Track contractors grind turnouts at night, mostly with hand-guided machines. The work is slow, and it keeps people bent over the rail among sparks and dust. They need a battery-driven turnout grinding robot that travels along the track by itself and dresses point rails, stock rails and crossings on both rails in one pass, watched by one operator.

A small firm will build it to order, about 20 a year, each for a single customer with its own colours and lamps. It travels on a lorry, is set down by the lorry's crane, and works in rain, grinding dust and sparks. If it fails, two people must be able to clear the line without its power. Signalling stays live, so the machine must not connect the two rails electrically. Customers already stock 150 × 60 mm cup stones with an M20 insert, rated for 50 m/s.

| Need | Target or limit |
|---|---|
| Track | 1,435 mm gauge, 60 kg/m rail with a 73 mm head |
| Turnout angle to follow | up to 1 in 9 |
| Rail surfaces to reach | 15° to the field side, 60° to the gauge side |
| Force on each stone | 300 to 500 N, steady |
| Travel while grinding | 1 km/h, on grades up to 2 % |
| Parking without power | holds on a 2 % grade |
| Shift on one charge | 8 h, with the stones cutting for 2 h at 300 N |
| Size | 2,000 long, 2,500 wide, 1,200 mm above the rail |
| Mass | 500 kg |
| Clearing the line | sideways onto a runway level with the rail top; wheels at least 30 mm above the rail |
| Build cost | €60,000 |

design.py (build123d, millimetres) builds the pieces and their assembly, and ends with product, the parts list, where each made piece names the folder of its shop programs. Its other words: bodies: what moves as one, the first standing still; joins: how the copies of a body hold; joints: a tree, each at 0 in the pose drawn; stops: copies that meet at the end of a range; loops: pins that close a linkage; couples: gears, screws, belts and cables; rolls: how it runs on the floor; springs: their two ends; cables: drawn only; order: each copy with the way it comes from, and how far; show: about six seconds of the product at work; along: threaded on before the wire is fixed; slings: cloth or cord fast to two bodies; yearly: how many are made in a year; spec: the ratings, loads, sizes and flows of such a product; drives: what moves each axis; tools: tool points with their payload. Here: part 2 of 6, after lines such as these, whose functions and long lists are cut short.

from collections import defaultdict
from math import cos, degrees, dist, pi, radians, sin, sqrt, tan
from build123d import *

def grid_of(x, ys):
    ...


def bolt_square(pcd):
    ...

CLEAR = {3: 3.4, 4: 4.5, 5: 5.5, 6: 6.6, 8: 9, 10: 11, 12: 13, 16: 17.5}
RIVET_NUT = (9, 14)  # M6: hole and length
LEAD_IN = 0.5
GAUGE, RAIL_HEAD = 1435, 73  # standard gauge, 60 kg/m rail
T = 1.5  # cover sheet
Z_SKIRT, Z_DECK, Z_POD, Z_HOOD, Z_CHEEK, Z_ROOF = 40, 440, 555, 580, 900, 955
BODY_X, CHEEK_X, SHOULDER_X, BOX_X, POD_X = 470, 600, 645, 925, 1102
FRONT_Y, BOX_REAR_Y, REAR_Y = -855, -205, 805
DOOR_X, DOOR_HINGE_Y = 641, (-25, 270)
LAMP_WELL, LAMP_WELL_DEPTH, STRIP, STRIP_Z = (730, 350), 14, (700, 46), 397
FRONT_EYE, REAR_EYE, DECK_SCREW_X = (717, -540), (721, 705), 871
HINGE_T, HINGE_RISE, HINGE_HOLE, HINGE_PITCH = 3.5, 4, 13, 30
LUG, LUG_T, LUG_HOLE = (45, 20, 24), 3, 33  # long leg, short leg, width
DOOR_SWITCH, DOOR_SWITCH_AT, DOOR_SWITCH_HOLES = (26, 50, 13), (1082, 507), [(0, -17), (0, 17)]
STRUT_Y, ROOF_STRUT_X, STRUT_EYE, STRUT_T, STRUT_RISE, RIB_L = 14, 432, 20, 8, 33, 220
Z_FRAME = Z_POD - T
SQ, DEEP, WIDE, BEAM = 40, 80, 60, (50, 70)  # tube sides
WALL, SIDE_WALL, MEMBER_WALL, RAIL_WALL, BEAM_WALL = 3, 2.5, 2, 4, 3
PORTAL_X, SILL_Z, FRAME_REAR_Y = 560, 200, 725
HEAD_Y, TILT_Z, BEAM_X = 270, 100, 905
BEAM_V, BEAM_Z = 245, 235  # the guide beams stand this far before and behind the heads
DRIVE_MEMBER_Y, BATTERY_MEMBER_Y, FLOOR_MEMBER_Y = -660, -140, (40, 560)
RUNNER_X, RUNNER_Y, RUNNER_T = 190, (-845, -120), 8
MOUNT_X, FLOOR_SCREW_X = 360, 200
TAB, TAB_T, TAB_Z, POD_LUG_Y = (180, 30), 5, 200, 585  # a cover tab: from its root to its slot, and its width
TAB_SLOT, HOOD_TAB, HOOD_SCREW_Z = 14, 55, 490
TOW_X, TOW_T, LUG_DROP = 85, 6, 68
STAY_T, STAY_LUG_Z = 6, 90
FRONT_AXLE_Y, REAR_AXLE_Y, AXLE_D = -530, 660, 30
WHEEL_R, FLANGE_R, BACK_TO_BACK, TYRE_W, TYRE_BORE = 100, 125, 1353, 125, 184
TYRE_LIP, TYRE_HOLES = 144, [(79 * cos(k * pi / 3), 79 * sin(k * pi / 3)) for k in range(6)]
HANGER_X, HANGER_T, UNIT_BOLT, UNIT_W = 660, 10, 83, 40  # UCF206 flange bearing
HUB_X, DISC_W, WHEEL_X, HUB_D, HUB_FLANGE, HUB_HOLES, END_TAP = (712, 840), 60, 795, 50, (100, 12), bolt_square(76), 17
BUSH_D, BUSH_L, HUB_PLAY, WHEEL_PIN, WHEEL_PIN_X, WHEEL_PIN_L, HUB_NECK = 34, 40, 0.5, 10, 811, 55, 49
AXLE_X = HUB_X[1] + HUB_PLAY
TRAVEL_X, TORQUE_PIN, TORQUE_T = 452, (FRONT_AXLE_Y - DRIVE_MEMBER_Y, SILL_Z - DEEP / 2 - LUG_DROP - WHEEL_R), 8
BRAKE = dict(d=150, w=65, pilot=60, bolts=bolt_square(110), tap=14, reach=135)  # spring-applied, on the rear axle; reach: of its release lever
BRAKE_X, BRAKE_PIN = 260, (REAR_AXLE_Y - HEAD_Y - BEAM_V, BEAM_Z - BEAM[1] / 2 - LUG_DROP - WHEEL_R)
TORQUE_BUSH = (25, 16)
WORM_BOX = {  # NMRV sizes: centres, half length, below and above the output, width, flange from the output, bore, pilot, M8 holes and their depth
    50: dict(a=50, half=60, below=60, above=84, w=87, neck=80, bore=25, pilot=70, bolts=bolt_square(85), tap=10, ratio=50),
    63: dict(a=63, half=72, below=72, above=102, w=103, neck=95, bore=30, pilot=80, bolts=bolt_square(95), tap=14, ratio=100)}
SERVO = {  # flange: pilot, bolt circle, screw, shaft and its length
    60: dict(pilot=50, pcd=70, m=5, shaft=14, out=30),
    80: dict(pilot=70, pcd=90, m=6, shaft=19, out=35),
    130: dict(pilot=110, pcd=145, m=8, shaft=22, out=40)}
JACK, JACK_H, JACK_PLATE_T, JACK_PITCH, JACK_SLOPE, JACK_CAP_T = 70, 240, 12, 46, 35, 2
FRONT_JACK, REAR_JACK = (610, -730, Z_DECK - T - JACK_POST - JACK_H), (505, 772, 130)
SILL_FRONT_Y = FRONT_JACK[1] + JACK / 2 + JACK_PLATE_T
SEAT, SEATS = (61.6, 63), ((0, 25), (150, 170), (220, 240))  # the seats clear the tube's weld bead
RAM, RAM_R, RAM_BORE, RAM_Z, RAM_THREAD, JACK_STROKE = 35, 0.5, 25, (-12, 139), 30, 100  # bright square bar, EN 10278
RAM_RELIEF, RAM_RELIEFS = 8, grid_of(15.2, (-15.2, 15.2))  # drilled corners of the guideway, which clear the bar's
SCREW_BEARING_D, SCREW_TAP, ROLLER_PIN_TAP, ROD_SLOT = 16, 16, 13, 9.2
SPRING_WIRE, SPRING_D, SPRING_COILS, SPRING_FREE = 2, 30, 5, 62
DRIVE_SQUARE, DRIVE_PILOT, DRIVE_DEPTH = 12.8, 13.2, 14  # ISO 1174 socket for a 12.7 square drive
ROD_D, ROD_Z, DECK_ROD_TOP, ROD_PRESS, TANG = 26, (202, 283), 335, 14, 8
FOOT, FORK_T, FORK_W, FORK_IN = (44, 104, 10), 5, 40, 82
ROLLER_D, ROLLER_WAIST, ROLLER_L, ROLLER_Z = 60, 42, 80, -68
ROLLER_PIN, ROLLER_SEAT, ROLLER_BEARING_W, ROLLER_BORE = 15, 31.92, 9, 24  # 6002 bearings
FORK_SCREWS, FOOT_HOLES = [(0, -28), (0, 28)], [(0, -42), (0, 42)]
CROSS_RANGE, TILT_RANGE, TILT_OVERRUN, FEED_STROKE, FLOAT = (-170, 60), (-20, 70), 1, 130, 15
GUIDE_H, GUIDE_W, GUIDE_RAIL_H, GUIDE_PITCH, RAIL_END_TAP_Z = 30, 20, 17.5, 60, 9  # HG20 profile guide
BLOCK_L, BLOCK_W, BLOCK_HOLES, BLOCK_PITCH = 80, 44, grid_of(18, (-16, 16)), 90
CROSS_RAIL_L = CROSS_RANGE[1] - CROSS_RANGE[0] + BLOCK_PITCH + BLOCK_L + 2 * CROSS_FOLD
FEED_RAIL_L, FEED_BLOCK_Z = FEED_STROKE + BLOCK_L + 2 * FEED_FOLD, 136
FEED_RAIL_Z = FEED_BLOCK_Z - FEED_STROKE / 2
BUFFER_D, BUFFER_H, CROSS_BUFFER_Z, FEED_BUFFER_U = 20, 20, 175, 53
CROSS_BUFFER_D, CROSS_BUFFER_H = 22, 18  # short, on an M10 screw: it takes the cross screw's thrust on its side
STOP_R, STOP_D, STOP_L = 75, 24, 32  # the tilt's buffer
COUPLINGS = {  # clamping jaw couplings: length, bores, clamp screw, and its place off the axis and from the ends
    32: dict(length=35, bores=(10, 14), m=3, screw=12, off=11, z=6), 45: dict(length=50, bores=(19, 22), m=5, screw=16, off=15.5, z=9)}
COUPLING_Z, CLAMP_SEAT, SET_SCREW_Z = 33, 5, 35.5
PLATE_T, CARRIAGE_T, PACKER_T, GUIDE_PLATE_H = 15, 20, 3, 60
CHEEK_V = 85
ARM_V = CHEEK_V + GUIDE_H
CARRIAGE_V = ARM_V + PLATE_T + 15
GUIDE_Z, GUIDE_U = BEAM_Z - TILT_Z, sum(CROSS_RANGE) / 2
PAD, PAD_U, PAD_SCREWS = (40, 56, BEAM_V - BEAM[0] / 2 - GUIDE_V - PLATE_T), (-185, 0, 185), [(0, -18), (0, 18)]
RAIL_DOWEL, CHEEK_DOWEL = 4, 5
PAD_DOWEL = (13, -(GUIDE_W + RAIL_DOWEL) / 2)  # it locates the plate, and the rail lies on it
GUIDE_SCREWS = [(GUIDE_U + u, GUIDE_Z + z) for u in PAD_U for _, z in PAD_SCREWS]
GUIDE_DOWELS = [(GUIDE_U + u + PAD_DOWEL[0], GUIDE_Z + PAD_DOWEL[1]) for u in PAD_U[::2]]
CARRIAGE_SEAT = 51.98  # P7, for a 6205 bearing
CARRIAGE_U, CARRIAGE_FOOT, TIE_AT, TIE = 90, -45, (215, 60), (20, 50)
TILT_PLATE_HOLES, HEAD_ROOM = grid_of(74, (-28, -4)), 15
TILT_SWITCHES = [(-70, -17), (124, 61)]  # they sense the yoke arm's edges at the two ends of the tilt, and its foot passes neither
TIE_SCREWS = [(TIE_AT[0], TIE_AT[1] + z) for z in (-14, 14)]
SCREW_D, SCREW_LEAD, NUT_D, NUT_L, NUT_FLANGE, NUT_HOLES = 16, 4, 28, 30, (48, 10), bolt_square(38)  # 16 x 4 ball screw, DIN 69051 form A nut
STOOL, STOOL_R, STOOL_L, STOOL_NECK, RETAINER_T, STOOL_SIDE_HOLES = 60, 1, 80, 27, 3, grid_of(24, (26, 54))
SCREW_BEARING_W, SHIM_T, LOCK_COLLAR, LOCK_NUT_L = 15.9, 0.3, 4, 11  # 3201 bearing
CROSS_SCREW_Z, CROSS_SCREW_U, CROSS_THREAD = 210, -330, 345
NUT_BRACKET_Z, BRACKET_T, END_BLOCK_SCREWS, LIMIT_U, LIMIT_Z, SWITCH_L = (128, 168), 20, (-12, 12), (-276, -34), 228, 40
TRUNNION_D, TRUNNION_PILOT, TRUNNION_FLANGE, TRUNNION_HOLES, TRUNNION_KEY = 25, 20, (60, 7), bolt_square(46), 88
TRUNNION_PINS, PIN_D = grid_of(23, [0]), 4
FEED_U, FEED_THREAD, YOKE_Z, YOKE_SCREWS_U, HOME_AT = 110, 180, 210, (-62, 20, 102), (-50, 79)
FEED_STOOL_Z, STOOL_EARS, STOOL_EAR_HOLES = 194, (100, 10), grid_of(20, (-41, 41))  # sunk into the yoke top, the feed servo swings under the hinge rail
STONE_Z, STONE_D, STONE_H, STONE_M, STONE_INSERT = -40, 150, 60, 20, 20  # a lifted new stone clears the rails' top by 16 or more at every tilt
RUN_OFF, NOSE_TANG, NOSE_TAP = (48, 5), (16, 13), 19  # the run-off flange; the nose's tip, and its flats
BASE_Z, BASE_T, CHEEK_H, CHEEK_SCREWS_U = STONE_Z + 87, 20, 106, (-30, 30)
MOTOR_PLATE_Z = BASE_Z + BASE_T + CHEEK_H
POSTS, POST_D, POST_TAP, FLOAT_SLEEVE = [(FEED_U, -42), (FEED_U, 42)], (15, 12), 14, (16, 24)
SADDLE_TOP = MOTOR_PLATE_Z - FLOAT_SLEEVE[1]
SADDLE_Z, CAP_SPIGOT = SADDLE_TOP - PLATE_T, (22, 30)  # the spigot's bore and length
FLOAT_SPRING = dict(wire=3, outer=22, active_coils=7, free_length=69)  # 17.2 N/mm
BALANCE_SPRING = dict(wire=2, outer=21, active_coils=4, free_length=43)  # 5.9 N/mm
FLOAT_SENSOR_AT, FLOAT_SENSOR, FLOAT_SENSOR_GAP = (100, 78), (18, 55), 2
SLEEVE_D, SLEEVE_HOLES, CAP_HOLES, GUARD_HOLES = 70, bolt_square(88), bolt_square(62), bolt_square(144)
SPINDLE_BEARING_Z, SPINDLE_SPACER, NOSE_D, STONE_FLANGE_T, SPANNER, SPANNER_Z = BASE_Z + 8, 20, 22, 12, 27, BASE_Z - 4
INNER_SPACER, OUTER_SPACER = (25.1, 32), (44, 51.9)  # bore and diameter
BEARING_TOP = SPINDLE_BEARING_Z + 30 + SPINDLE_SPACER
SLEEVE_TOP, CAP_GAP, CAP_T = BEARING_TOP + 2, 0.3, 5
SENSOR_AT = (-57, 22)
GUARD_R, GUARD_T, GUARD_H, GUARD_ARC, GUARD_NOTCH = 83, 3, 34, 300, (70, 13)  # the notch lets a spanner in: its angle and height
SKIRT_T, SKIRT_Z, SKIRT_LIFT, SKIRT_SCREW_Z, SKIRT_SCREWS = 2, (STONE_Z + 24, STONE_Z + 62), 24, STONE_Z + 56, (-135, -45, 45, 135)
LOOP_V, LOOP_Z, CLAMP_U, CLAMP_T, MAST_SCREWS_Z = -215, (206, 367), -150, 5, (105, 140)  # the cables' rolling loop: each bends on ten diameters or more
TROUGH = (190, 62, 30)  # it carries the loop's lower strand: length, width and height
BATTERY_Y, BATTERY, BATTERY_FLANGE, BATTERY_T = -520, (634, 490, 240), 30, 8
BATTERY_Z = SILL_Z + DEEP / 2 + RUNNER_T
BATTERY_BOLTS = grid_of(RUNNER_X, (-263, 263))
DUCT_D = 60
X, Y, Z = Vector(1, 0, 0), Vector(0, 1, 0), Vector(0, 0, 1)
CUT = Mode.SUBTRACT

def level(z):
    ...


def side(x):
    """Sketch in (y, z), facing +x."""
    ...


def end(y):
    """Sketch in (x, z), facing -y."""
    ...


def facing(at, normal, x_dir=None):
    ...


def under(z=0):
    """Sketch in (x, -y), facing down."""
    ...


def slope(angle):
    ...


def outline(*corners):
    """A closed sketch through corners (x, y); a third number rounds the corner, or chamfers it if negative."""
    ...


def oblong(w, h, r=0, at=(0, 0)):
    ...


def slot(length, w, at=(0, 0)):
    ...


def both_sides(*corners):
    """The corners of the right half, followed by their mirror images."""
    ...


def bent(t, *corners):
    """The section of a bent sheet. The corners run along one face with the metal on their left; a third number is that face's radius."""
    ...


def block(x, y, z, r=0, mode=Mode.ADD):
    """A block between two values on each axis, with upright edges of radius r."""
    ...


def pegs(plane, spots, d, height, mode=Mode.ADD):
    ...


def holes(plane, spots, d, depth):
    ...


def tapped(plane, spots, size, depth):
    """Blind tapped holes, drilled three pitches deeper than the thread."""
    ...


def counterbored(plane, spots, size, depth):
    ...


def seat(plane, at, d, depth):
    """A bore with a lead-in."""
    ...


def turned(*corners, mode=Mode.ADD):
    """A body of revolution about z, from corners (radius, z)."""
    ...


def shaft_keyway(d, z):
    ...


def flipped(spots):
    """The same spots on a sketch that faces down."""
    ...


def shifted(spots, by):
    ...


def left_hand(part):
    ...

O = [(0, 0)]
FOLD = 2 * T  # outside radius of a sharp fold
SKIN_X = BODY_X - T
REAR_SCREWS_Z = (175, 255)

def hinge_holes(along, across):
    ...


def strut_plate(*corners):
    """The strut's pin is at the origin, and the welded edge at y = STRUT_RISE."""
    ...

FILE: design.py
def make_strut_foot():
    return strut_plate(*both_sides((13, -12, 10), (24, STRUT_RISE)))


def make_strut_boss():
    length = SKIN_X - ROOF_STRUT_X - STRUT_EYE / 2
    with BuildPart() as p:
        turned((3, 0), (8, 0, -LEAD_IN), (8, length - 3, 2), (30, length - 3, -LEAD_IN), (30, length), (3, length))
    return p.part


# ================================================================ frame
SILL_TOP = SILL_Z + DEEP / 2
MEMBER_L = 2 * PORTAL_X - SQ
BEAM_FACES = (HEAD_Y - BEAM_V - BEAM[0] / 2, HEAD_Y + BEAM_V + BEAM[0] / 2)
EYE_ARM_Z, DECK_MEMBER_Y = Z_DECK - T - SQ / 2, BEAM_FACES[0] - DEEP - SQ / 2
HINGE_RAIL_X = PORTAL_X + SQ / 2 + WIDE / 2
BOSS_D, TUBE_R = 27, 3
STAY_X, POD_STAY_Z = RUNNER_X + SQ / 2, BEAM_Z + BEAM[1] / 2


def tube(plane, w, h, length, wall=WALL):
    """EN 10210 hollow section."""
    extrude(plane * oblong(w, h, wall + TUBE_R), length)
    extrude(plane * oblong(w - 2 * wall, h - 2 * wall, TUBE_R), length, mode=CUT)


def lengthwise(front_y, rear_y):
    with BuildPart() as p:
        tube(end(rear_y), SQ, DEEP, rear_y - front_y, SIDE_WALL)
    return p.part


def make_front_sill():
    return lengthwise(SILL_FRONT_Y, BEAM_FACES[0])


def make_rear_sill():
    return lengthwise(BEAM_FACES[1], FRAME_REAR_Y)


def make_top_beam():
    return lengthwise(BEAM_FACES[0] - DEEP, FRAME_REAR_Y)


def make_post():
    with BuildPart() as p:
        tube(level(0), SQ, DEEP, Z_FRAME - SQ - SILL_TOP, SIDE_WALL)
    return p.part


def make_guide_beam():
    with BuildPart() as p:
        tube(side(-BEAM_X), *BEAM, 2 * BEAM_X, BEAM_WALL)
    return p.part


def make_guide_pad():
    """The pads of both beams are faced, tapped and reamed in one set-up once the frame is welded."""
    w, h, t = PAD
    with BuildPart() as p:
        extrude(oblong(w, h, 3), t)
        holes(level(t), PAD_SCREWS, 6, t)
        holes(level(t), [PAD_DOWEL], RAIL_DOWEL, t)
    return p.part


def make_drive_member():
    """It keeps the front sills from twisting under their outriggers."""
    with BuildPart() as p:
        tube(side(-MEMBER_L / 2), SQ, DEEP, MEMBER_L, MEMBER_WALL)
    return p.part


def make_outrigger():
    """It carries an axle's bearing out into the wheel, 66 from the rail's middle."""
    with BuildPart() as p:
        tube(level(PORTAL_X + SQ / 2), DEEP, DEEP, HANGER_X - PORTAL_X - SQ / 2)
    return p.part


def cable_plate(*corners):
    with BuildPart() as p:
        extrude(outline(*corners), CLAMP_T)
        holes(level(CLAMP_T), O, DUCT_D, CLAMP_T)
    return p.part


def make_cable_clamp():
    """It stands on a guide beam, and holds the fixed end of a head's rolling loop."""
    foot, beam = GUIDE_Z + BEAM[1] / 2 - LOOP_Z[0], -BEAM_V - LOOP_V
    return cable_plate((beam - 18, foot), (40, foot, 20), (40, 40, 30), (beam - 12, 40, 30))


def make_loop_trough():
    """It lies on a guide beam, and the loop's lower strand unrolls in it."""
    length, w, h = TROUGH
    with BuildPart() as p:
        extrude(side(0) * bent(T, (-w / 2, h), (-w / 2, 0, FOLD), (w / 2, 0, FOLD), (w / 2, h)), length)
    return p.part


def member(length, rivet_nuts=()):
    with BuildPart() as p:
        tube(side(-length / 2), SQ, SQ, length, MEMBER_WALL)
        if rivet_nuts:
            holes(level(SQ / 2), rivet_nuts, RIVET_NUT[0], MEMBER_WALL)
    return p.part


def make_cross_member():
    return member(MEMBER_L)


def make_floor_member():
    return member(MEMBER_L, grid_of(MOUNT_X, [0]) + grid_of(FLOOR_SCREW_X, [0]))


def make_deck_member():
    return member(2 * (DOOR_X - 1))


def make_right_hinge_rail():
    with BuildPart() as p:
        tube(end(FRAME_REAR_Y - SQ), WIDE, SQ, FRAME_REAR_Y - SQ + DEEP, RAIL_WALL)
        holes(level(SQ / 2), [(x - HINGE_RAIL_X, y) for y, x in hinge_holes(DOOR_HINGE_Y, DOOR_X - HINGE_HOLE)], 4, RAIL_WALL)
    return p.part


def make_left_hinge_rail():
    return left_hand(make_right_hinge_rail())


def make_eye_post():
    """It stands on the sill and the outrigger, with its wide side across the track, against the inward pull of a sling."""
    with BuildPart() as p:
        tube(level(0), DEEP, SQ, EYE_ARM_Z - SQ / 2 - SILL_TOP, SIDE_WALL)
    return p.part


def make_front_eye_arm():
    with BuildPart() as p:
        tube(side(PORTAL_X - SQ / 2), SQ, SQ, DECK_SCREW_X + 24 - PORTAL_X + SQ / 2)
        holes(level(SQ / 2), [(FRONT_EYE[0], 0)], BOSS_D, SQ)
        holes(level(SQ / 2), [(DECK_SCREW_X, 0)], RIVET_NUT[0], WALL)
    return p.part


def make_rear_eye_arm():
    with BuildPart() as p:
        tube(side(PORTAL_X + SQ / 2), SQ, SQ, REAR_EYE[0] + 35 - PORTAL_X - SQ / 2)
        holes(level(SQ / 2), [(REAR_EYE[0], 0)], BOSS_D, SQ)
    return p.part


def make_eye_boss():
    with BuildPart() as p:
        turned((8, -SQ / 2), (BOSS_D / 2 - 0.1, -SQ / 2, -1), (BOSS_D / 2 - 0.1, SQ / 2, -1), (8, SQ / 2))
    return p.part


def make_axle_hanger():
    with BuildPart() as p:
        extrude(outline(*both_sides((56, -58, 12), (56, 56, 20), (DEEP / 2 + 4, SILL_TOP + 4 - WHEEL_R, 5))), HANGER_T)
        holes(level(HANGER_T), O, AXLE_D + 12, HANGER_T)
        holes(level(HANGER_T), grid_of(UNIT_BOLT / 2, (-UNIT_BOLT / 2, UNIT_BOLT / 2)), 10, HANGER_T)
    return p.part


JACK_BOLTS = grid_of(JACK_PITCH / 2, [sum(s) / 2 for s in SEATS[:2]])


def jack_plate(inner):
    """In a jack's (x, z), reaching from inner to the casing's outer side."""
    extrude(outline((inner, -2, 4), (JACK / 2, -2, 4), (JACK / 2, SEATS[1][1] + 10, 4), (inner, SEATS[1][1] + 10, 4)), JACK_PLATE_T)
    holes(level(JACK_PLATE_T), JACK_BOLTS, CLEAR[6], JACK_PLATE_T)
    extrude(slot(32, 112, (0, sum(z for _, z in JACK_BOLTS[:2]) / 2)), JACK_PLATE_T, mode=CUT)


def make_front_jack_plate():
    with BuildPart() as p:
        jack_plate(PORTAL_X - SQ / 2 - 6 - FRONT_JACK[0])
    return p.part


def make_rear_jack_plate():
    with BuildPart() as p:
        jack_plate(-JACK / 2)
        tapped(side(-JACK / 2).rotated((0, 0, 180)), [(REAR_JACK[2] - z, JACK_PLATE_T / 2) for z in REAR_SCREWS_Z], 5, 10)
    return p.part


def make_runner():
    with BuildPart() as p:
        block((-SQ / 2, SQ / 2), RUNNER_Y, (0, RUNNER_T))
        holes(level(RUNNER_T), [(0, BATTERY_Y + y) for _, y in BATTERY_BOLTS[:2]], 8, RUNNER_T)
        holes(level(RUNNER_T), [(0, FRONT_Y + T + LUG_HOLE)], CLEAR[6], RUNNER_T)
    return p.part


def cover_tab(length):
    """Its slot takes up the scatter of the frame's and the cover's weldments."""
    w = TAB[1]
    with BuildPart() as p:
        extrude(outline((0, -w / 2), (length + 15, -w / 2, 8), (length + 15, w / 2, 8), (0, w / 2)), -TAB_T)
        extrude(slot(TAB_SLOT, CLEAR[6], (length, 0)), -TAB_T, mode=CUT)
    return p.part


def make_cover_tab():
    return cover_tab(TAB[0])


def make_hood_tab():
    return cover_tab(HOOD_TAB)


def make_pod_stay():
    """It reaches from a guide beam's end to the pod's seam, and carries the door switch."""
    y, x = BEAM_FACES[1] - 30, POD_X - 7
    with BuildPart() as p:
        extrude(outline((BEAM_X - 60, y - 23, 5), (x, y - 30, 5), (x, POD_LUG_Y + 15, 5), (x - 45, POD_LUG_Y + 15, 10), (BEAM_X, y + 23, 20), (BEAM_X - 60, y + 23, 5)), TAB_T)
        holes(level(TAB_T), [(POD_X - T - LUG_HOLE, POD_LUG_Y)], CLEAR[6], TAB_T)
        holes(level(TAB_T), shifted(DOOR_SWITCH_HOLES, DOOR_SWITCH_AT), 4, TAB_T)
    return p.part


def make_panel_stay():
    """It holds the foot of the front panel, and its finger backs the lamp well."""
    root, top, nose, well = DRIVE_MEMBER_Y - SQ / 2, BATTERY_Z - 1, FRONT_Y + 8, FRONT_Y + 2 * T + LAMP_WELL_DEPTH + 0.5
    with BuildPart() as p:
        extrude(side(0) * outline((root, SILL_TOP - 36), (root, top), (well + 32, top, 10), (well + 20, Z_DECK - 15, 5), (well, Z_DECK - 15, 3), (well, LAMP_WELL[1] - 20),
                                  (nose, LAMP_WELL[1] - 50), (nose, STAY_LUG_Z - 16, 5), (nose + 42, STAY_LUG_Z - 16, 8), (nose + 55, SILL_TOP - 36, 20)), STAY_T)
        holes(side(STAY_T), [(FRONT_Y + T + LUG_HOLE, STAY_LUG_Z)], CLEAR[6], STAY_T)
    return p.part


def make_torque_lug():
    """It hangs under a cross member or a beam, for a torque arm or a tow link."""
    with BuildPart() as p:
        extrude(outline(*both_sides((17, -17, 8), (17, LUG_DROP))), HANGER_T)
        holes(level(HANGER_T), O, 10, HANGER_T)
    return p.part


# ================================================================ running gear
def axle(key_x):
    """Bright bar, h9."""
    with BuildPart() as p:
        turned((0, -AXLE_X), (AXLE_D / 2, -AXLE_X, -LEAD_IN), (AXLE_D / 2, AXLE_X, -LEAD_IN), (0, AXLE_X))
        shaft_keyway(AXLE_D, key_x)
        holes(end(-AXLE_D / 2), [(0, -WHEEL_PIN_X), (0, WHEEL_PIN_X)], WHEEL_PIN + 0.2, AXLE_D)
        tapped(level(AXLE_X), O, 10, END_TAP)
        tapped(under(-AXLE_X), O, 10, END_TAP)
    return p.part


TRAVEL_KEY_X, BRAKE_KEY_X = TRAVEL_X - WORM_BOX[63]["w"] / 2, BRAKE_X - BRAKE["w"] / 2


def make_drive_axle():
    return axle(TRAVEL_KEY_X)


def make_idler_axle():
    return axle(BRAKE_KEY_X)


def make_tyre():
    """The flange's back is at z = 0, and its face stands 3 clear of the gauge line."""
    face, lip, bore = (GAUGE - BACK_TO_BACK) / 2 - 3, WHEEL_X - BACK_TO_BACK / 2, TYRE_BORE / 2
    with BuildPart() as p:
        turned((bore + 20, 0, -1), (FLANGE_R, 0, 8), (FLANGE_R, face - 10, 10), (WHEEL_R, face, 10), (WHEEL_R, TYRE_W, -3),
               (TYRE_LIP / 2, TYRE_W, -1), (TYRE_LIP / 2, lip), (bore, lip), (bore, 31), (bore + 20, 22))
        holes(level(TYRE_W), TYRE_HOLES, CLEAR[6], TYRE_W - lip)
    return p.part


def make_wheel_centre():
    """It insulates the tyre from the axle, so that the robot doesn't short the track circuit. Six screws lock its press fit."""
    r, bore = TYRE_BORE / 2 + 0.04, HUB_D / 2
    with BuildPart() as p:
        turned((bore, 0, -1), (r, 0, -1), (r, DISC_W, -1.5), (bore, DISC_W, -1))
        holes(level(DISC_W), HUB_HOLES, CLEAR[8], DISC_W)
        tapped(level(DISC_W), TYRE_HOLES, 6, 21)
    return p.part


def make_wheel_hub():
    """Only its cross pin drives it. With the two front pins pulled, those wheels turn on their bushes; the rear axle's brake
    still holds a dead robot, which can be pushed only while its dead man's handle is squeezed."""
    r, bore, (d, t), face, length = HUB_D / 2 - 0.02, AXLE_D / 2 + 0.1, HUB_FLANGE, WHEEL_X - DISC_W - HUB_X[0], HUB_X[1] - HUB_X[0]
    with BuildPart() as p:
        turned((BUSH_D / 2, 0, -1), (r, 0, -1), (r, face - t, 3), (d / 2, face - t, -1), (d / 2, face, -1), (r, face), (r, face + DISC_W), (HUB_NECK / 2, face + DISC_W + 2),
               (HUB_NECK / 2, length, -1), (bore, length, -1), (bore, 2 * BUSH_L), (BUSH_D / 2, 2 * BUSH_L))
        holes(level(face), HUB_HOLES, 8, t)
        holes(end(-HUB_D / 2), [(0, WHEEL_PIN_X - HUB_X[0])], WHEEL_PIN + 0.2, HUB_D)
    return p.part


UNIT_X = HANGER_X + HANGER_T


def make_axle_cap():
    with BuildPart() as p:
        turned((CLEAR[10] / 2, 0), (HUB_D / 2, 0, -LEAD_IN), (HUB_D / 2, 6, -1), (CLEAR[10] / 2, 6))
    return p.part


def flange_holes(box):
    holes(level(0), O, box["pilot"] + 0.4, TORQUE_T)
    holes(level(0), box["bolts"], CLEAR[8], TORQUE_T)


def make_torque_arm():
    u, z = TORQUE_PIN
    with BuildPart() as p:
        extrude(outline((-54, -54, 20), (54, -54, 20), (u + 23, z - 20, 18), (u + 23, z + 20, 18), (54, 54, 20), (-54, 54, 20)), -TORQUE_T)
        flange_holes(WORM_BOX[63])
        holes(level(0), [TORQUE_PIN], TORQUE_BUSH[0], TORQUE_T)
    return p.part


def make_brake_arm():
    u, z = BRAKE_PIN
    with BuildPart() as p:
        extrude(outline((-52, -52, 20), (52, -52, 20), (u + 23, z - 20, 18), (u + 23, z + 22, 18), (-52, 54, 20)), -TORQUE_T)
        extrude(outline((62, -26, 6), (u - 26, z - 14, 6), (u - 26, z + 6, 6), (62, z + 6, 6)), -TORQUE_T, mode=CUT)
        flange_holes(BRAKE)
        holes(level(0), [BRAKE_PIN], TORQUE_BUSH[0], TORQUE_T)
    return p.part


# ================================================================ jacks: z counts from the casing's foot, +y is its outer face
JACK_FACE_SCREWS, JACK_TOP_SCREWS = grid_of(JACK_PITCH / 2, [sum(s) / 2 for s in SEATS[::2]]), grid_of(JACK_PITCH / 2, [sum(SEATS[2]) / 2])
JACK_TOP = Plane((0, 0, JACK_H + JACK / 2 * slope(JACK_SLOPE)), X, (0, sin(radians(JACK_SLOPE)), cos(radians(JACK_SLOPE))))  # of a rear jack
COLLAR_Z = RAM_Z[1] + 8
SCREW_TIP_Z = RAM_Z[1] - RAM_THREAD - JACK_STROKE - 0.9  # the stop washer's rim meets the drill's cone under the ram's thread
CLIP_Z, ROD_COLLAR_Z = SEATS[1][1] + 0.2, SEATS[2][0] - 4
FORK_Z, SPRING_L = RAM_Z[0] - FOOT[2], ROD_COLLAR_Z - SEATS[1][1]


def jack_casing(height):
    """Precision tube, EN 10305-5."""
    tube(level(0), JACK, JACK, height)
    holes(end(-JACK / 2), JACK_BOLTS + JACK_TOP_SCREWS, CLEAR[6], WALL)
    holes(facing((0, JACK / 2, 0), Y, -X), JACK_FACE_SCREWS, CLEAR[6], WALL)


def make_jack_casing():
    with BuildPart() as p:
        jack_casing(JACK_H)
    return p.part


def make_rear_jack_casing():
    with BuildPart() as p:
        jack_casing(JACK_H + JACK)
        split(bisect_by=JACK_TOP, keep=Keep.BOTTOM)
    return p.part


def make_jack_cap():
    long = 1 / cos(radians(JACK_SLOPE))
    with BuildPart() as p:
        extrude(oblong(JACK, JACK * long, WALL + TUBE_R), JACK_CAP_T)
        extrude(slot(ROD_D + 2, (ROD_D + 2) * long + 2, (0, -JACK_CAP_T / 2 * slope(JACK_SLOPE))), JACK_CAP_T, mode=CUT)
    return p.part


def jack_seat(k, outer):
    """All three seats are drawn against the casing's inner wall, which lines their bores up."""
    (low, high), wall = SEATS[k], WALL - JACK / 2
    extrude(level(low) * oblong(*SEAT, 4, (0, wall + SEAT[1] / 2)), high - low)
    spots = grid_of(JACK_PITCH / 2, [(low + high) / 2])
    tapped(end(wall), spots, 6, 12)
    if outer:
        tapped(facing((0, wall + SEAT[1], 0), Y, -X), spots, 6, 11)


def make_bottom_seat():
    with BuildPart() as p:
        jack_seat(0, True)
        extrude(oblong(RAM + 0.2, RAM + 0.2), SEATS[0][1], mode=CUT)
        pegs(level(0), RAM_RELIEFS, RAM_RELIEF, SEATS[0][1], CUT)
    return p.part


def make_middle_seat():
    with BuildPart() as p:
        jack_seat(1, False)
        seat(level(SEATS[1][1]), (0, 0), SCREW_BEARING_D, SEATS[1][1] - SEATS[1][0])
    return p.part


def make_top_seat():
    with BuildPart() as p:
        jack_seat(2, True)
        seat(level(JACK_H), (0, 0), ROD_D, JACK_H - SEATS[2][0])
    return p.part


def make_deck_seat():
    """A front jack's top seat, which also carries the deck"""
    with BuildPart() as p:
        add(make_top_seat())
        tapped(level(JACK_H), grid_of(24, [0]), 6, 10)
    return p.part


def make_jack_ram():
    with BuildPart() as p:
        extrude(level(RAM_Z[0]) * oblong(RAM, RAM, RAM_R), RAM_Z[1] - RAM_Z[0])
        foot = RAM_Z[1] - RAM_THREAD
        turned((0, RAM_Z[0]), (RAM_BORE / 2, RAM_Z[0]), (RAM_BORE / 2, foot - 1.5), (10, foot), (10, RAM_Z[1]), (0, RAM_Z[1]), mode=CUT)
    return p.part


def make_jack_screw():
    r, top, shoulder = SCREW_BEARING_D / 2 - 0.03, ROD_Z[0] - 2, ROD_Z[0] - ROD_PRESS
    with BuildPart() as p:
        turned((0, SCREW_TIP_Z), (10, SCREW_TIP_Z, -1.6), (10, RAM_Z[1] - 6), (8.2, RAM_Z[1] - 6), (8.2, RAM_Z[1]), (16, RAM_Z[1], -LEAD_IN),
               (16, COLLAR_Z, -LEAD_IN), (r, COLLAR_Z), (r, CLIP_Z), (6, CLIP_Z), (6, CLIP_Z + 1.4), (r, CLIP_Z + 1.4), (r, top, -1), (0, top))
        for s in (-1, 1):
            block(sorted((s * TANG / 2, s * 10)), (-10, 10), (shoulder, top), mode=CUT)
        tapped(under(SCREW_TIP_Z), O, 8, SCREW_TAP)
    return p.part


def make_thrust_washer():
    with BuildPart() as p:
        turned((8.1, COLLAR_Z), (16, COLLAR_Z), (16, SEATS[1][0]), (8.1, SEATS[1][0]))
    return p.part


def jack_rod(top):
    r, foot = ROD_D / 2 - 0.05, ROD_Z[0]
    with BuildPart() as p:
        turned((0, foot), (11, foot, -1), (11, ROD_COLLAR_Z), (17, ROD_COLLAR_Z, -LEAD_IN), (17, SEATS[2][0], -LEAD_IN), (r, SEATS[2][0]),
               (r, top - 9), (r - 2, top - 9), (r - 2, top - 5), (r, top - 5), (r, top, -1), (0, top))
        block((-ROD_SLOT / 2, ROD_SLOT / 2), (-12, 12), (foot, foot + ROD_PRESS - 1), mode=CUT)
        holes(level(top), O, DRIVE_PILOT, DRIVE_DEPTH + 3)
        extrude(level(top) * oblong(DRIVE_SQUARE, DRIVE_SQUARE), -DRIVE_DEPTH, mode=CUT)
    return p.part


def make_jack_rod():
    return jack_rod(ROD_Z[1])


def make_deck_rod():
    """A front jack's rod, which reaches up through the deck."""
    return jack_rod(DECK_ROD_TOP)


def make_jack_spring():
    with BuildPart() as p:
        pegs(level(0), O, SPRING_D, SPRING_L)
        pegs(level(0), O, SPRING_D - 2 * SPRING_WIRE, SPRING_L, CUT)
    return p.part


def make_jack_foot():
    with BuildPart() as p:
        extrude(level(FORK_Z) * slot(*FOOT[:2]), FOOT[2])
        holes(level(RAM_Z[0]), O, 26, FOOT[2])
        holes(level(RAM_Z[0]), FORK_SCREWS, 6, FOOT[2])
        holes(level(RAM_Z[0]), FOOT_HOLES, CLEAR[6], FOOT[2])
    return p.part

def make_roller_fork():
    y, foot = FORK_IN / 2 + FORK_T, ROLLER_Z - 15
    with BuildPart() as p:
        extrude(side(-FORK_W / 2) * bent(FORK_T, (y, foot), (y, FORK_Z, 11), (-y, FORK_Z, 11), (-y, foot)), FORK_W)
        fillet(p.edges().filter_by(Axis.Y).group_by(Axis.Z)[0], 12)
        holes(level(FORK_Z), FORK_SCREWS, CLEAR[6], FORK_T)
        holes(end(-y), [(0, ROLLER_Z)], CLEAR[8], 2 * y)
    return p.part


def make_roller():
    r, half, waist, ring_r = ROLLER_D / 2, ROLLER_L / 2, ROLLER_WAIST / 2, ROLLER_SEAT / 2
    shoulder = half - ROLLER_BEARING_W
    with BuildPart() as p:
        turned((ring_r, -half, -LEAD_IN), (r, -half, 2), (r, 8 - half, 3), (waist, 22 - half, 12), (waist, half - 22, 12), (r, half - 8, 3), (r, half, 2),
               (ring_r, half, -LEAD_IN), (ring_r, shoulder), (ROLLER_BORE / 2, shoulder), (ROLLER_BORE / 2, -shoulder), (ring_r, -shoulder))
    return p.part


def make_roller_pin():
    half, shoulder, r = FORK_IN / 2, ROLLER_L / 2 - ROLLER_BEARING_W, ROLLER_PIN / 2
    with BuildPart() as p:
        turned((0, -half), (r, -half, -LEAD_IN), (r, -shoulder), (r + 1.5, -shoulder), (r + 1.5, shoulder), (r, shoulder), (r, half, -LEAD_IN), (0, half))
        tapped(level(half), O, 8, ROLLER_PIN_TAP)
        tapped(under(-half), O, 8, ROLLER_PIN_TAP)
    return p.part


# ================================================================ grinding head
# The upright plates are drawn in (u, z).
STOOL_HOLES = bolt_square(SERVO[60]["pcd"])
BRACKET_U, LOCK_SCREW_Z = -CARRIAGE_U - BRACKET_T, (LOCK_COLLAR + LOCK_NUT_L) / 2
KEY_HOLE, LOCK_KEY_Z, STOOL_EAR_Z = 7, LOCK_SCREW_Z + SCREW_BEARING_W, YOKE_Z + PLATE_T - FEED_STOOL_Z
CROSS_BUFFERS = [(BRACKET_U + CROSS_RANGE[0] - CROSS_BUFFER_D / 2, CROSS_BUFFER_Z), (CROSS_RANGE[1] - CARRIAGE_U + CROSS_BUFFER_D / 2, CROSS_BUFFER_Z)]
FEED_BUFFERS = [(FEED_BUFFER_U, MOTOR_PLATE_Z - FEED_STROKE - BUFFER_D / 2), (FEED_BUFFER_U, MOTOR_PLATE_Z + PLATE_T + BUFFER_D / 2)]
STOP_ANGLE, STOP_SWING = 90 - sum(TILT_RANGE) / 2, (TILT_RANGE[1] - TILT_RANGE[0]) / 2 + TILT_OVERRUN
STOP_AT = (STOP_R * cos(radians(STOP_ANGLE)), STOP_R * sin(radians(STOP_ANGLE)))
CARRIAGE_BLOCK_HOLES = [spot for s in (-1, 1) for spot in shifted(BLOCK_HOLES, (s * BLOCK_PITCH / 2, GUIDE_Z))]
STOOL_SCREWS = [(CROSS_SCREW_U - z, CROSS_SCREW_Z + x) for x, z in STOOL_SIDE_HOLES]
END_SCREWS = [(CROSS_SCREW_U + CROSS_THREAD + PLATE_T / 2, CROSS_SCREW_Z + z) for z in END_BLOCK_SCREWS]
CHEEK_BLOCK_HOLES = [(y, FEED_BLOCK_Z + x) for x, y in BLOCK_HOLES]
CHEEK_SCREWS = [(u, s * (CHEEK_V - PLATE_T / 2)) for u in CHEEK_SCREWS_U for s in (-1, 1)]
CHEEK_DOWELS, DOWEL_DEPTH = [(0, s * (CHEEK_V - PLATE_T / 2)) for s in (-1, 1)], 10  # they put the motor on the spindle's axis
YOKE_SCREWS = [(u, s * (ARM_V + PLATE_T / 2)) for u in YOKE_SCREWS_U for s in (-1, 1)]


def rail_holes(length):
    count = (length - 40) // GUIDE_PITCH + 1
    return [(GUIDE_PITCH * (k - (count - 1) / 2), 0) for k in range(count)]


def guide_plate_holes(t):
    counterbored(level(t), GUIDE_SCREWS, 6, t)
    holes(level(t), GUIDE_DOWELS, RAIL_DOWEL, t)
    holes(level(t), shifted(rail_holes(CROSS_RAIL_L), (GUIDE_U, GUIDE_Z)), 5, t)


def make_guide_packer():
    """It is faced from 4 mm plate to suit the measured carriage, so that the two cross rails don't bind."""
    with BuildPart() as p:
        extrude(oblong(2 * PAD_U[-1] + PAD[0], GUIDE_PLATE_H, 5, (GUIDE_U, GUIDE_Z)), PACKER_T)
        holes(level(PACKER_T), GUIDE_SCREWS, CLEAR[6], PACKER_T)
        holes(level(PACKER_T), GUIDE_DOWELS, CLEAR[4], PACKER_T)
    return p.part


def make_guide_plate():
    with BuildPart() as p:
        extrude(oblong(CROSS_RAIL_L + 10, GUIDE_PLATE_H, 5, (GUIDE_U, GUIDE_Z)), PLATE_T - PACKER_T)
        guide_plate_holes(PLATE_T - PACKER_T)
    return p.part


def make_screw_plate():
    """The guide plate that also carries the cross screw."""
    inner, rail, low, high = CROSS_SCREW_U - STOOL_L, (CROSS_RAIL_L + 10) / 2, GUIDE_Z - GUIDE_PLATE_H / 2, CROSS_SCREW_Z + 34
    end_u = END_SCREWS[0][0] + 20
    with BuildPart() as p:
        extrude(outline((inner, CROSS_SCREW_Z - 40, 5), (GUIDE_U - rail, low, 10), (GUIDE_U + rail, low, 5), (GUIDE_U + rail, low + GUIDE_PLATE_H, 5),
                        (end_u + 20, low + GUIDE_PLATE_H, 15), (end_u, high, 10), (inner, high, 5)), PLATE_T)
        guide_plate_holes(PLATE_T)
        extrude(oblong(210, 46, 12, (sum(LIMIT_U) / 2, CROSS_SCREW_Z - 8)), PLATE_T, mode=CUT)
        top = level(PLATE_T)
        holes(top, CROSS_BUFFERS, 10, PLATE_T)
        holes(top, STOOL_SCREWS, CLEAR[5], PLATE_T)
        holes(top, END_SCREWS, CLEAR[6], PLATE_T)
        holes(top, [(u, LIMIT_Z) for u in LIMIT_U], 8, PLATE_T)  # M8 x 1
    return p.part


def carriage_plate(inside, *heel):
    """inside: the face toward the yoke, which the bearing and the block screws enter; heel: the corners at its inner top."""
    top, tail = GUIDE_Z + 25, TIE_AT[0] + TIE[0] / 2 + 2
    with BuildPart() as p:
        extrude(outline(*heel, (-CARRIAGE_U, CARRIAGE_FOOT, 14), (CARRIAGE_U, CARRIAGE_FOOT, 14), (CARRIAGE_U, TIE_AT[1] - 28, 25),
                        (tail, TIE_AT[1] - 28, 8), (tail, TIE_AT[1] + 28, 8), (CARRIAGE_U + 10, TIE_AT[1] + 28, 15), (CARRIAGE_U, top, 8)), CARRIAGE_T)
        spots = (lambda s: s) if inside.z_dir.Z > 0 else flipped
        seat(inside, (0, 0), CARRIAGE_SEAT, 15)
        holes(inside, O, 44, CARRIAGE_T)
        counterbored(inside, spots(CARRIAGE_BLOCK_HOLES), 5, CARRIAGE_T)
        holes(inside, spots(TIE_SCREWS), CLEAR[8], CARRIAGE_T)
    return p.part


def heel_taps(heights, size, depth):
    tapped(facing((-CARRIAGE_U, 0, 0), -X, Y), [(z, -CARRIAGE_T / 2) for z in heights], size, depth)


def make_drive_carriage():
    with BuildPart() as p:
        add(carriage_plate(under(), (-CARRIAGE_U, GUIDE_Z + 25, 3)))
        extrude(oblong(100, 44, 14, (0, 78)), CARRIAGE_T, mode=CUT)
        holes(level(CARRIAGE_T), WORM_BOX[50]["bolts"], HEAD_ROOM, CARRIAGE_T)
        holes(level(CARRIAGE_T), TILT_PLATE_HOLES, 8, CARRIAGE_T)
        heel_taps(MAST_SCREWS_Z, 6, 14)
    return p.part


def make_cable_mast():
    """It rides on the drive carriage, and holds the moving end of the rolling loop; drawn in (v, z) from that hole."""
    edge, foot = -CARRIAGE_V - LOOP_V, MAST_SCREWS_Z[0] - 10 - LOOP_Z[1]
    with BuildPart() as p:
        add(cable_plate((edge - CARRIAGE_T, foot, 3), (edge, foot, 3), (edge, -20, 30), (30, 38, 30), (-38, 38, 30), (-38, -35, 30), (edge - CARRIAGE_T, -115, 40)))
        holes(level(CLAMP_T), [(edge - CARRIAGE_T / 2, z - LOOP_Z[1]) for z in MAST_SCREWS_Z], CLEAR[6], CLAMP_T)
    return p.part


def make_tilt_plate():
    """It holds the tilt reducer against turning, and lets it come off from outside."""
    with BuildPart() as p:
        extrude(outline(*both_sides((CARRIAGE_U - 2, CARRIAGE_FOOT, 12), (CARRIAGE_U - 2, 10, 12), (42, 47, 12))), -TORQUE_T)
        flange_holes(WORM_BOX[50])
        holes(level(0), TILT_PLATE_HOLES, CLEAR[8], TORQUE_T)
    return p.part


def make_idler_carriage():
    """The tilt's buffer runs in its arc slot, and meets the ends one degree past the working range."""
    top = NUT_BRACKET_Z[1] + 10
    with BuildPart() as p:
        add(carriage_plate(level(CARRIAGE_T), (-45, GUIDE_Z + 25, 10), (-62, top, 8), (-CARRIAGE_U, top, 3)))
        swing = STOP_SWING - degrees(1 / STOP_R)
        with BuildSketch():
            SlotArc(Edge.make_circle(STOP_R, start_angle=90 - swing, end_angle=90 + swing), STOP_D + 2)
        extrude(amount=CARRIAGE_T, dir=Z, mode=CUT)
        holes(level(CARRIAGE_T), TILT_SWITCHES, 8, CARRIAGE_T)  # M8 x 1
        heel_taps(NUT_BRACKET_Z, 8, 17)
    return p.part


def make_tie_bar():
    with BuildPart() as p:
        extrude(oblong(*TIE), CARRIAGE_V, both=True)
        for face in (level(CARRIAGE_V), under(-CARRIAGE_V)):
            tapped(face, shifted(TIE_SCREWS, (-TIE_AT[0], -TIE_AT[1])), 8, 17)
    return p.part


def clamp_screws(d):
    """(y, z) of a coupling's two screws."""
    c = COUPLINGS[d]
    return [(-c["off"], z) for z in (c["z"], c["length"] - c["z"])]


def stool_body(r):
    """It holds a ball screw's fixed bearing at z = 0 and the servo at its other end."""
    extrude(oblong(STOOL, STOOL, r), STOOL_L)
    seat(under(), (0, 0), 32, SCREW_BEARING_W + SHIM_T)  # shims are picked so that the retainer nips the outer ring
    seat(level(STOOL_L), (0, 0), SERVO[60]["pilot"], 4)
    holes(level(STOOL_L), O, 42, STOOL_L - SCREW_BEARING_W - LOCK_COLLAR + 0.4)  # a socket reaches the lock nut
    holes(level(STOOL_L), O, STOOL_NECK, STOOL_L)
    holes(side(STOOL / 2), shifted(clamp_screws(32), (0, COUPLING_Z)), KEY_HOLE, STOOL / 2)  # for the coupling's key
    holes(side(STOOL / 2), [(0, LOCK_KEY_Z)], KEY_HOLE, STOOL / 2)  # for the lock nut's key
    tapped(level(STOOL_L), STOOL_HOLES, 5, 12)
    tapped(under(), STOOL_HOLES, 5, 14)


def make_motor_stool():
    """+y lies on the screw plate."""
    with BuildPart() as p:
        stool_body(STOOL_R)
        tapped(facing((0, STOOL / 2, 0), Y, -X), STOOL_SIDE_HOLES, 5, 12)
    return p.part


def make_feed_stool():
    """It hangs through the yoke top by two ears."""
    span, t = STOOL_EARS
    with BuildPart() as p:
        stool_body(0)
        for s in (-1, 1):
            ear = outline((-STOOL / 2, s * STOOL / 2), (STOOL / 2, s * STOOL / 2), (STOOL / 2, s * span / 2, STOOL_R), (-STOOL / 2, s * span / 2, STOOL_R))
            extrude(level(STOOL_EAR_Z) * ear, t)
        holes(level(STOOL_EAR_Z + t), STOOL_EAR_HOLES, CLEAR[6], t)
    return p.part


def make_bearing_retainer():
    with BuildPart() as p:
        extrude(oblong(STOOL - 0.5, STOOL - 0.5, 3), -RETAINER_T)
        holes(level(0), O, 26, RETAINER_T)
        holes(level(0), STOOL_HOLES, CLEAR[5], RETAINER_T)
    return p.part


def make_end_block():
    with BuildPart() as p:
        extrude(outline(*both_sides((STOOL / 2, GUIDE_H, 1), (STOOL / 2, -STOOL / 2, 4))), -PLATE_T)
        seat(level(0), (0, 0), 26, 9)  # 6000 bearing, free to float
        holes(level(0), O, 20, PLATE_T)
        holes(level(0), STOOL_HOLES, 5, PLATE_T)
        tapped(facing((0, GUIDE_H, 0), Y, -X), [(z, -PLATE_T / 2) for z in END_BLOCK_SCREWS], 6, 12)
    return p.part


NUT_BRACKET_HOLES = [(z - CROSS_SCREW_Z, -CARRIAGE_T / 2) for z in NUT_BRACKET_Z]


def make_nut_bracket():
    """Its chin meets the cross buffers."""
    foot, chin = NUT_BRACKET_HOLES[0][0] - 12, CROSS_BUFFER_Z - CROSS_SCREW_Z - 9
    with BuildPart() as p:
        extrude(outline((foot, -31, 3), (26, -31, 6), (26, 24, 3), (chin, 24, 3), (chin, 0, 3), (foot, 0, 3)), BRACKET_T)
        seat(level(BRACKET_T), (0, 0), NUT_D, BRACKET_T)
        holes(level(BRACKET_T), NUT_HOLES, 5, BRACKET_T)
        holes(level(BRACKET_T), NUT_BRACKET_HOLES, CLEAR[8], BRACKET_T)
    return p.part


def make_yoke_arm():
    inner, outer = YOKE_SCREWS_U[0] - 18, YOKE_SCREWS_U[-1] + 18
    with BuildPart() as p:
        extrude(outline((-40, -62, 15), (40, -62, 15), (outer, YOKE_Z - 40, 20), (outer, YOKE_Z), (inner, YOKE_Z), (inner, YOKE_Z - 40, 20), (-40, 72, 20)), PLATE_T)
        extrude(outline((50, 35, 8), (98, YOKE_Z - 32, 8), (50, YOKE_Z - 32, 8)), PLATE_T, mode=CUT)
        top = level(PLATE_T)
        seat(top, (0, 0), TRUNNION_PILOT, PLATE_T)
        holes(top, TRUNNION_HOLES + FEED_BUFFERS, 6, PLATE_T)
        holes(top, TRUNNION_PINS, PIN_D, PLATE_T)
        holes(top, [STOP_AT], 10, PLATE_T)
        holes(top, [(0, FEED_RAIL_Z + x) for x, _ in rail_holes(FEED_RAIL_L)], 5, PLATE_T)
        tapped(facing((0, YOKE_Z, 0), Y, X), [(u, -PLATE_T / 2) for u in YOKE_SCREWS_U], 8, 17)
    return p.part


TRUNNION_SHOULDER = CARRIAGE_V - ARM_V - PLATE_T


def trunnion(length):
    """z = 0 lies on the yoke arm."""
    (d, t), r, seat_end = TRUNNION_FLANGE, TRUNNION_D / 2, TRUNNION_SHOULDER + 16
    with BuildPart() as p:
        turned((0, -4), (TRUNNION_PILOT / 2 - 0.02, -4, -LEAD_IN), (TRUNNION_PILOT / 2 - 0.02, 0), (d / 2, 0, -LEAD_IN), (d / 2, t, -LEAD_IN), (16, t, 1), (16, TRUNNION_SHOULDER), (r, TRUNNION_SHOULDER),
               (r, seat_end - 1), (r - 0.02, seat_end + 1), (r - 0.02, length, -1), (0, length))
        holes(level(t), TRUNNION_HOLES, CLEAR[6], t)
        holes(level(t), TRUNNION_PINS, PIN_D, t)
    return p.part


def make_drive_trunnion():
    with BuildPart() as p:
        add(trunnion(TRUNNION_SHOULDER + CARRIAGE_T + TORQUE_T + WORM_BOX[50]["w"] - 2))
        shaft_keyway(TRUNNION_D, TRUNNION_KEY)
    return p.part


def make_idler_trunnion():
    return trunnion(TRUNNION_SHOULDER + CARRIAGE_T - 1)


def make_yoke_top():
    top, nose = level(PLATE_T), FEED_U + STOOL / 2 + 14
    with BuildPart() as p:
        block((YOKE_SCREWS_U[0] - 24, nose), (-ARM_V - PLATE_T, ARM_V + PLATE_T), (0, PLATE_T), 20)
        extrude(oblong(138, 138, 8), PLATE_T, mode=CUT)
        extrude(oblong(STOOL + 2, STOOL + 2, 3, (FEED_U, 0)), PLATE_T, mode=CUT)
        for s in (-1, 1):
            extrude(oblong(44, 44, 12, (FEED_U - 4, s * FLOAT_SENSOR_AT[1])), PLATE_T, mode=CUT)
        holes(top, shifted(STOOL_EAR_HOLES, (FEED_U, 0)), 6, PLATE_T)
        holes(top, YOKE_SCREWS, CLEAR[8], PLATE_T)
        holes(top, [HOME_AT], 8, PLATE_T)  # M8 x 1
        holes(side(nose), [(0, FEED_STOOL_Z + LOCK_KEY_Z - YOKE_Z)], KEY_HOLE, nose - FEED_U)  # for the lock nut's key
    return p.part


def make_spindle_base():
    with BuildPart() as p:
        extrude(outline((-66, -CHEEK_V, 16), (60, -CHEEK_V, 16), (FEED_U + 24, -52, 12), (FEED_U + 24, 52, 12), (60, CHEEK_V, 16), (-66, CHEEK_V, 16)), BASE_T)
        seat(level(BASE_T), (0, 0), SLEEVE_D, BASE_T)
        holes(level(BASE_T), [(FEED_U, 0)], NUT_D + 8, BASE_T)
        holes(level(BASE_T), SLEEVE_HOLES + GUARD_HOLES + [SENSOR_AT], 6, BASE_T)
        holes(level(BASE_T), CHEEK_DOWELS, CHEEK_DOWEL, BASE_T)
        counterbored(under(), CHEEK_SCREWS + POSTS, 6, BASE_T)
    return p.part


def make_spindle_cheek():
    low = BASE_Z + BASE_T
    with BuildPart() as p:
        block((-45, 45), (low, MOTOR_PLATE_Z), (0, PLATE_T), 1)
        holes(level(PLATE_T), CHEEK_BLOCK_HOLES, CLEAR[5], PLATE_T)
        tapped(facing((0, MOTOR_PLATE_Z, 0), Y, X), [(u, -PLATE_T / 2) for u in CHEEK_SCREWS_U], 6, 14)
        tapped(end(low), [(u, PLATE_T / 2) for u in CHEEK_SCREWS_U], 6, 14)
        for face, y in ((facing((0, MOTOR_PLATE_Z, 0), Y, X), -PLATE_T / 2), (end(low), PLATE_T / 2)):
            holes(face, [(0, y)], CHEEK_DOWEL, DOWEL_DEPTH + 1)
    return p.part


def make_motor_plate():
    """Its ears meet the feed buffers, and its fork stands on the balance springs."""
    top, ear, gap = level(PLATE_T), ARM_V - 2, STOOL / 2 + 2
    half = [(-68, -CHEEK_V, 8), (40, -CHEEK_V, 3), (40, -ear, 3), (95, -ear, 12), (FEED_U + 20, -85, 20), (FEED_U + 20, -gap, 3), (FEED_U - gap, -gap, 6)]
    with BuildPart() as p:
        extrude(outline(*half, *[(u, -v, r) for u, v, r in reversed(half)]), PLATE_T)
        seat(top, (0, 0), SERVO[130]["pilot"], PLATE_T)
        holes(top, bolt_square(SERVO[130]["pcd"]), 8, PLATE_T)
        holes(top, CHEEK_SCREWS + POSTS, CLEAR[6], PLATE_T)
        holes(top, CHEEK_DOWELS, CHEEK_DOWEL, PLATE_T)
        holes(top, [FLOAT_SENSOR_AT], FLOAT_SENSOR[0] + 0.5, PLATE_T)
    return p.part


def make_nut_saddle():
    """It carries the feed's nut and holds the carrier between two pairs of springs, so that the stone follows the rail; its tail is the float sensor's target."""
    top, (u, v) = level(PLATE_T), FLOAT_SENSOR_AT
    with BuildPart() as p:
        extrude(outline((FEED_U - 25, POSTS[0][1] - 14, 12), (FEED_U + 25, POSTS[0][1] - 14, 20), (FEED_U + 25, POSTS[1][1] + 8, 12), (u + 15, v + 15, 10), (FEED_U - 25, v + 15, 10)), PLATE_T)
        seat(top, (FEED_U, 0), NUT_D, PLATE_T)
        holes(top, shifted(NUT_HOLES, (FEED_U, 0)), 5, PLATE_T)
        holes(top, POSTS, POST_D[1] + 0.5, PLATE_T)
    return p.part


def make_cap_spigot():
    """It is pressed through the saddle, flush with its top, and takes the screw cap."""
    (bore, length), r = CAP_SPIGOT, NUT_D / 2 + 0.04
    with BuildPart() as p:
        turned((bore / 2, -length), (r, -length, -1), (r, 0, -LEAD_IN), (bore / 2, 0))
    return p.part


def make_float_post():
    """It guides a spring and the saddle, and its shoulder ends the float."""
    (body, neck), length = POST_D, SADDLE_TOP - BASE_Z - BASE_T
    shoulder = length - PLATE_T - FLOAT
    with BuildPart() as p:
        turned((0, 0), (body / 2, 0, -LEAD_IN), (body / 2, shoulder), (neck / 2, shoulder), (neck / 2, length, -LEAD_IN), (0, length))
        tapped(level(length), O, 6, POST_TAP)
        tapped(under(), O, 6, POST_TAP)
    return p.part


def make_float_sleeve():
    """It is clamped on a post, guides a balance spring, and is the float's upper stop."""
    d, length = FLOAT_SLEEVE
    with BuildPart() as p:
        turned((3.1, 0), (d / 2, 0, -0.3), (d / 2, length, -0.3), (3.1, length))
    return p.part


def coil(spring, length):
    return plain_ring(spring["outer"] - 2 * spring["wire"], spring["outer"], length)


def make_float_spring():
    return coil(FLOAT_SPRING, SADDLE_Z - BASE_Z - BASE_T)


def make_balance_spring():
    return coil(BALANCE_SPRING, FLOAT_SLEEVE[1])


def make_spindle_sleeve():
    """Its lip makes a gap seal round the spindle's collar."""
    foot, floor = BASE_Z + BASE_T, SPINDLE_BEARING_Z
    with BuildPart() as p:
        turned((16.5, BASE_Z), (SLEEVE_D / 2 - 0.02, BASE_Z, -1), (SLEEVE_D / 2 - 0.02, foot), (50, foot, -LEAD_IN), (50, foot + 10, -LEAD_IN), (36, foot + 10, 1),
               (36, SLEEVE_TOP, -LEAD_IN), (26, SLEEVE_TOP, -LEAD_IN), (26, floor), (22, floor), (22, floor - 1), (16.5, floor - 1))
        holes(level(foot + 10), SLEEVE_HOLES, CLEAR[6], 10)
        tapped(level(SLEEVE_TOP), CAP_HOLES, 4, 9)
    return p.part


def make_bearing_cap():
    """Its spigot clamps the outer rings; its flange stays clear of the sleeve."""
    foot = BEARING_TOP - SLEEVE_TOP - CAP_GAP
    with BuildPart() as p:
        turned((21.5, foot), (25.95, foot, -LEAD_IN), (25.95, 0), (36, 0), (36, CAP_T, -LEAD_IN), (21.5, CAP_T, -LEAD_IN))
        holes(level(CAP_T), CAP_HOLES, CLEAR[4], CAP_T)
    return p.part


def spacer(bore, d, stock=0):
    """A spindle's two spacers are ground together, to one length within 0.003, so that the matched bearings keep their light preload.
    stock."""
    low, high, edge = -stock, SPINDLE_SPACER + stock, -0.3 - stock
    with BuildPart() as p:
        turned((bore / 2, low, edge), (d / 2, low, edge), (d / 2, high, edge), (bore / 2, high, edge))
    return p.part


def make_inner_spacer():
    return spacer(*INNER_SPACER)


def make_outer_spacer():
    return spacer(*OUTER_SPACER)


STONE_BACK = STONE_Z + STONE_H
SPINDLE_COLLAR_Z, SPINDLE_TOP, SPINDLE_THREAD = STONE_BACK + STONE_FLANGE_T, MOTOR_PLATE_Z - 29, (BEARING_TOP - 1, BEARING_TOP + 9)
CUP_FLOOR = STONE_BACK - STONE_INSERT
NOSE_TIP, NOSE_THREAD = CUP_FLOOR - RUN_OFF[1] + 1, (CUP_FLOOR + 1, STONE_BACK - 3.5)


def make_spindle():
    """Its M20 nose takes a railway cup stone, and its flatted tip the run-off flange. A 27 spanner holds it by the flats, through the guard's notch."""
    seat_r, (start, run_out), relief, (tang, flats) = NOSE_D / 2 + 0.01, NOSE_THREAD, 8.2, NOSE_TANG
    with BuildPart() as p:
        turned((0, NOSE_TIP), (tang / 2, NOSE_TIP, -LEAD_IN), (tang / 2, start), (STONE_M / 2, start, -1.6), (STONE_M / 2, run_out), (relief, run_out),
               (relief, STONE_BACK + 0.5), (seat_r, STONE_BACK + 0.5, -LEAD_IN), (seat_r, SPINDLE_COLLAR_Z), (16, SPINDLE_COLLAR_Z, -LEAD_IN),
               (16, SPINDLE_BEARING_Z, -LEAD_IN), (12.5, SPINDLE_BEARING_Z), (12.5, SPINDLE_THREAD[1], -1), (9.5, SPINDLE_THREAD[1], 0.5),
               (9.5, SPINDLE_TOP, -1), (0, SPINDLE_TOP))
        for s in (-1, 1):
            block((-16, 16), sorted((s * SPANNER / 2, s * 17)), (SPINDLE_COLLAR_Z, SPANNER_Z), mode=CUT)
            block((-tang, tang), sorted((s * flats / 2, s * tang)), (NOSE_TIP, start), mode=CUT)
        tapped(under(NOSE_TIP), O, 8, NOSE_TAP)
    return p.part


def make_run_off_flange():
    """It is keyed on the nose's flats and bolted against the cup's floor: braking cannot unscrew the stone, nor the stone the bolt."""
    (d, t), (tang, flats) = RUN_OFF, NOSE_TANG
    with BuildPart() as p:
        pegs(level(-t), O, d, t)
        extrude(oblong(tang + 0.6, flats + 0.3, 1.5), -t, mode=CUT)
    return p.part


def make_stone_flange():
    """It is pressed against the spindle's collar, and backs the stone."""
    bore = NOSE_D / 2
    with BuildPart() as p:
        turned((bore, STONE_BACK, -LEAD_IN), (60, STONE_BACK, -LEAD_IN), (60, STONE_BACK + 6), (24, SPINDLE_COLLAR_Z), (bore, SPINDLE_COLLAR_Z, -LEAD_IN))
    return p.part


def make_guard_top():
    """The guard is open on the gauge side, and nowhere stands out past the stone there: it clears check and wing rails."""
    with BuildPart() as p:
        pegs(level(-GUARD_T), O, 2 * GUARD_R, GUARD_T)
        block((-GUARD_R, 1 - STONE_D / 2), (-GUARD_R, GUARD_R), (-GUARD_T, 0), mode=CUT)
        holes(level(0), O, 44, GUARD_T)
        holes(level(0), GUARD_HOLES, CLEAR[6], GUARD_T)
    return p.part


def horseshoe(radii, z, angle=GUARD_ARC, mode=Mode.ADD):
    """Part of a ring, evenly about +x."""
    section = Plane.XZ * oblong(radii[1] - radii[0], z[1] - z[0], 0, (sum(radii) / 2, sum(z) / 2))
    revolve(section.rotate(Axis.Z, -angle / 2), Axis.Z, angle, mode=mode)


def radial(angle, r, z):
    way = X.rotate(Axis.Z, angle)
    return Plane(way * r + Z * z, Z, way)


BAND_Z, SKIRT_R, SKIRT_SLOT = (BASE_Z - GUARD_T - GUARD_H, BASE_Z - GUARD_T), GUARD_R + 0.1, SKIRT_LIFT + 5.1


def make_guard_band():
    with BuildPart() as p:
        horseshoe((GUARD_R - GUARD_T, GUARD_R), BAND_Z)
        horseshoe((GUARD_R - 2 * GUARD_T, SKIRT_R), (BAND_Z[1] - GUARD_NOTCH[1], BAND_Z[1]), GUARD_NOTCH[0], CUT)
        for angle in SKIRT_SCREWS:
            holes(radial(angle, GUARD_R, SKIRT_SCREW_Z), O, 5, 2 * GUARD_T)
    return p.part
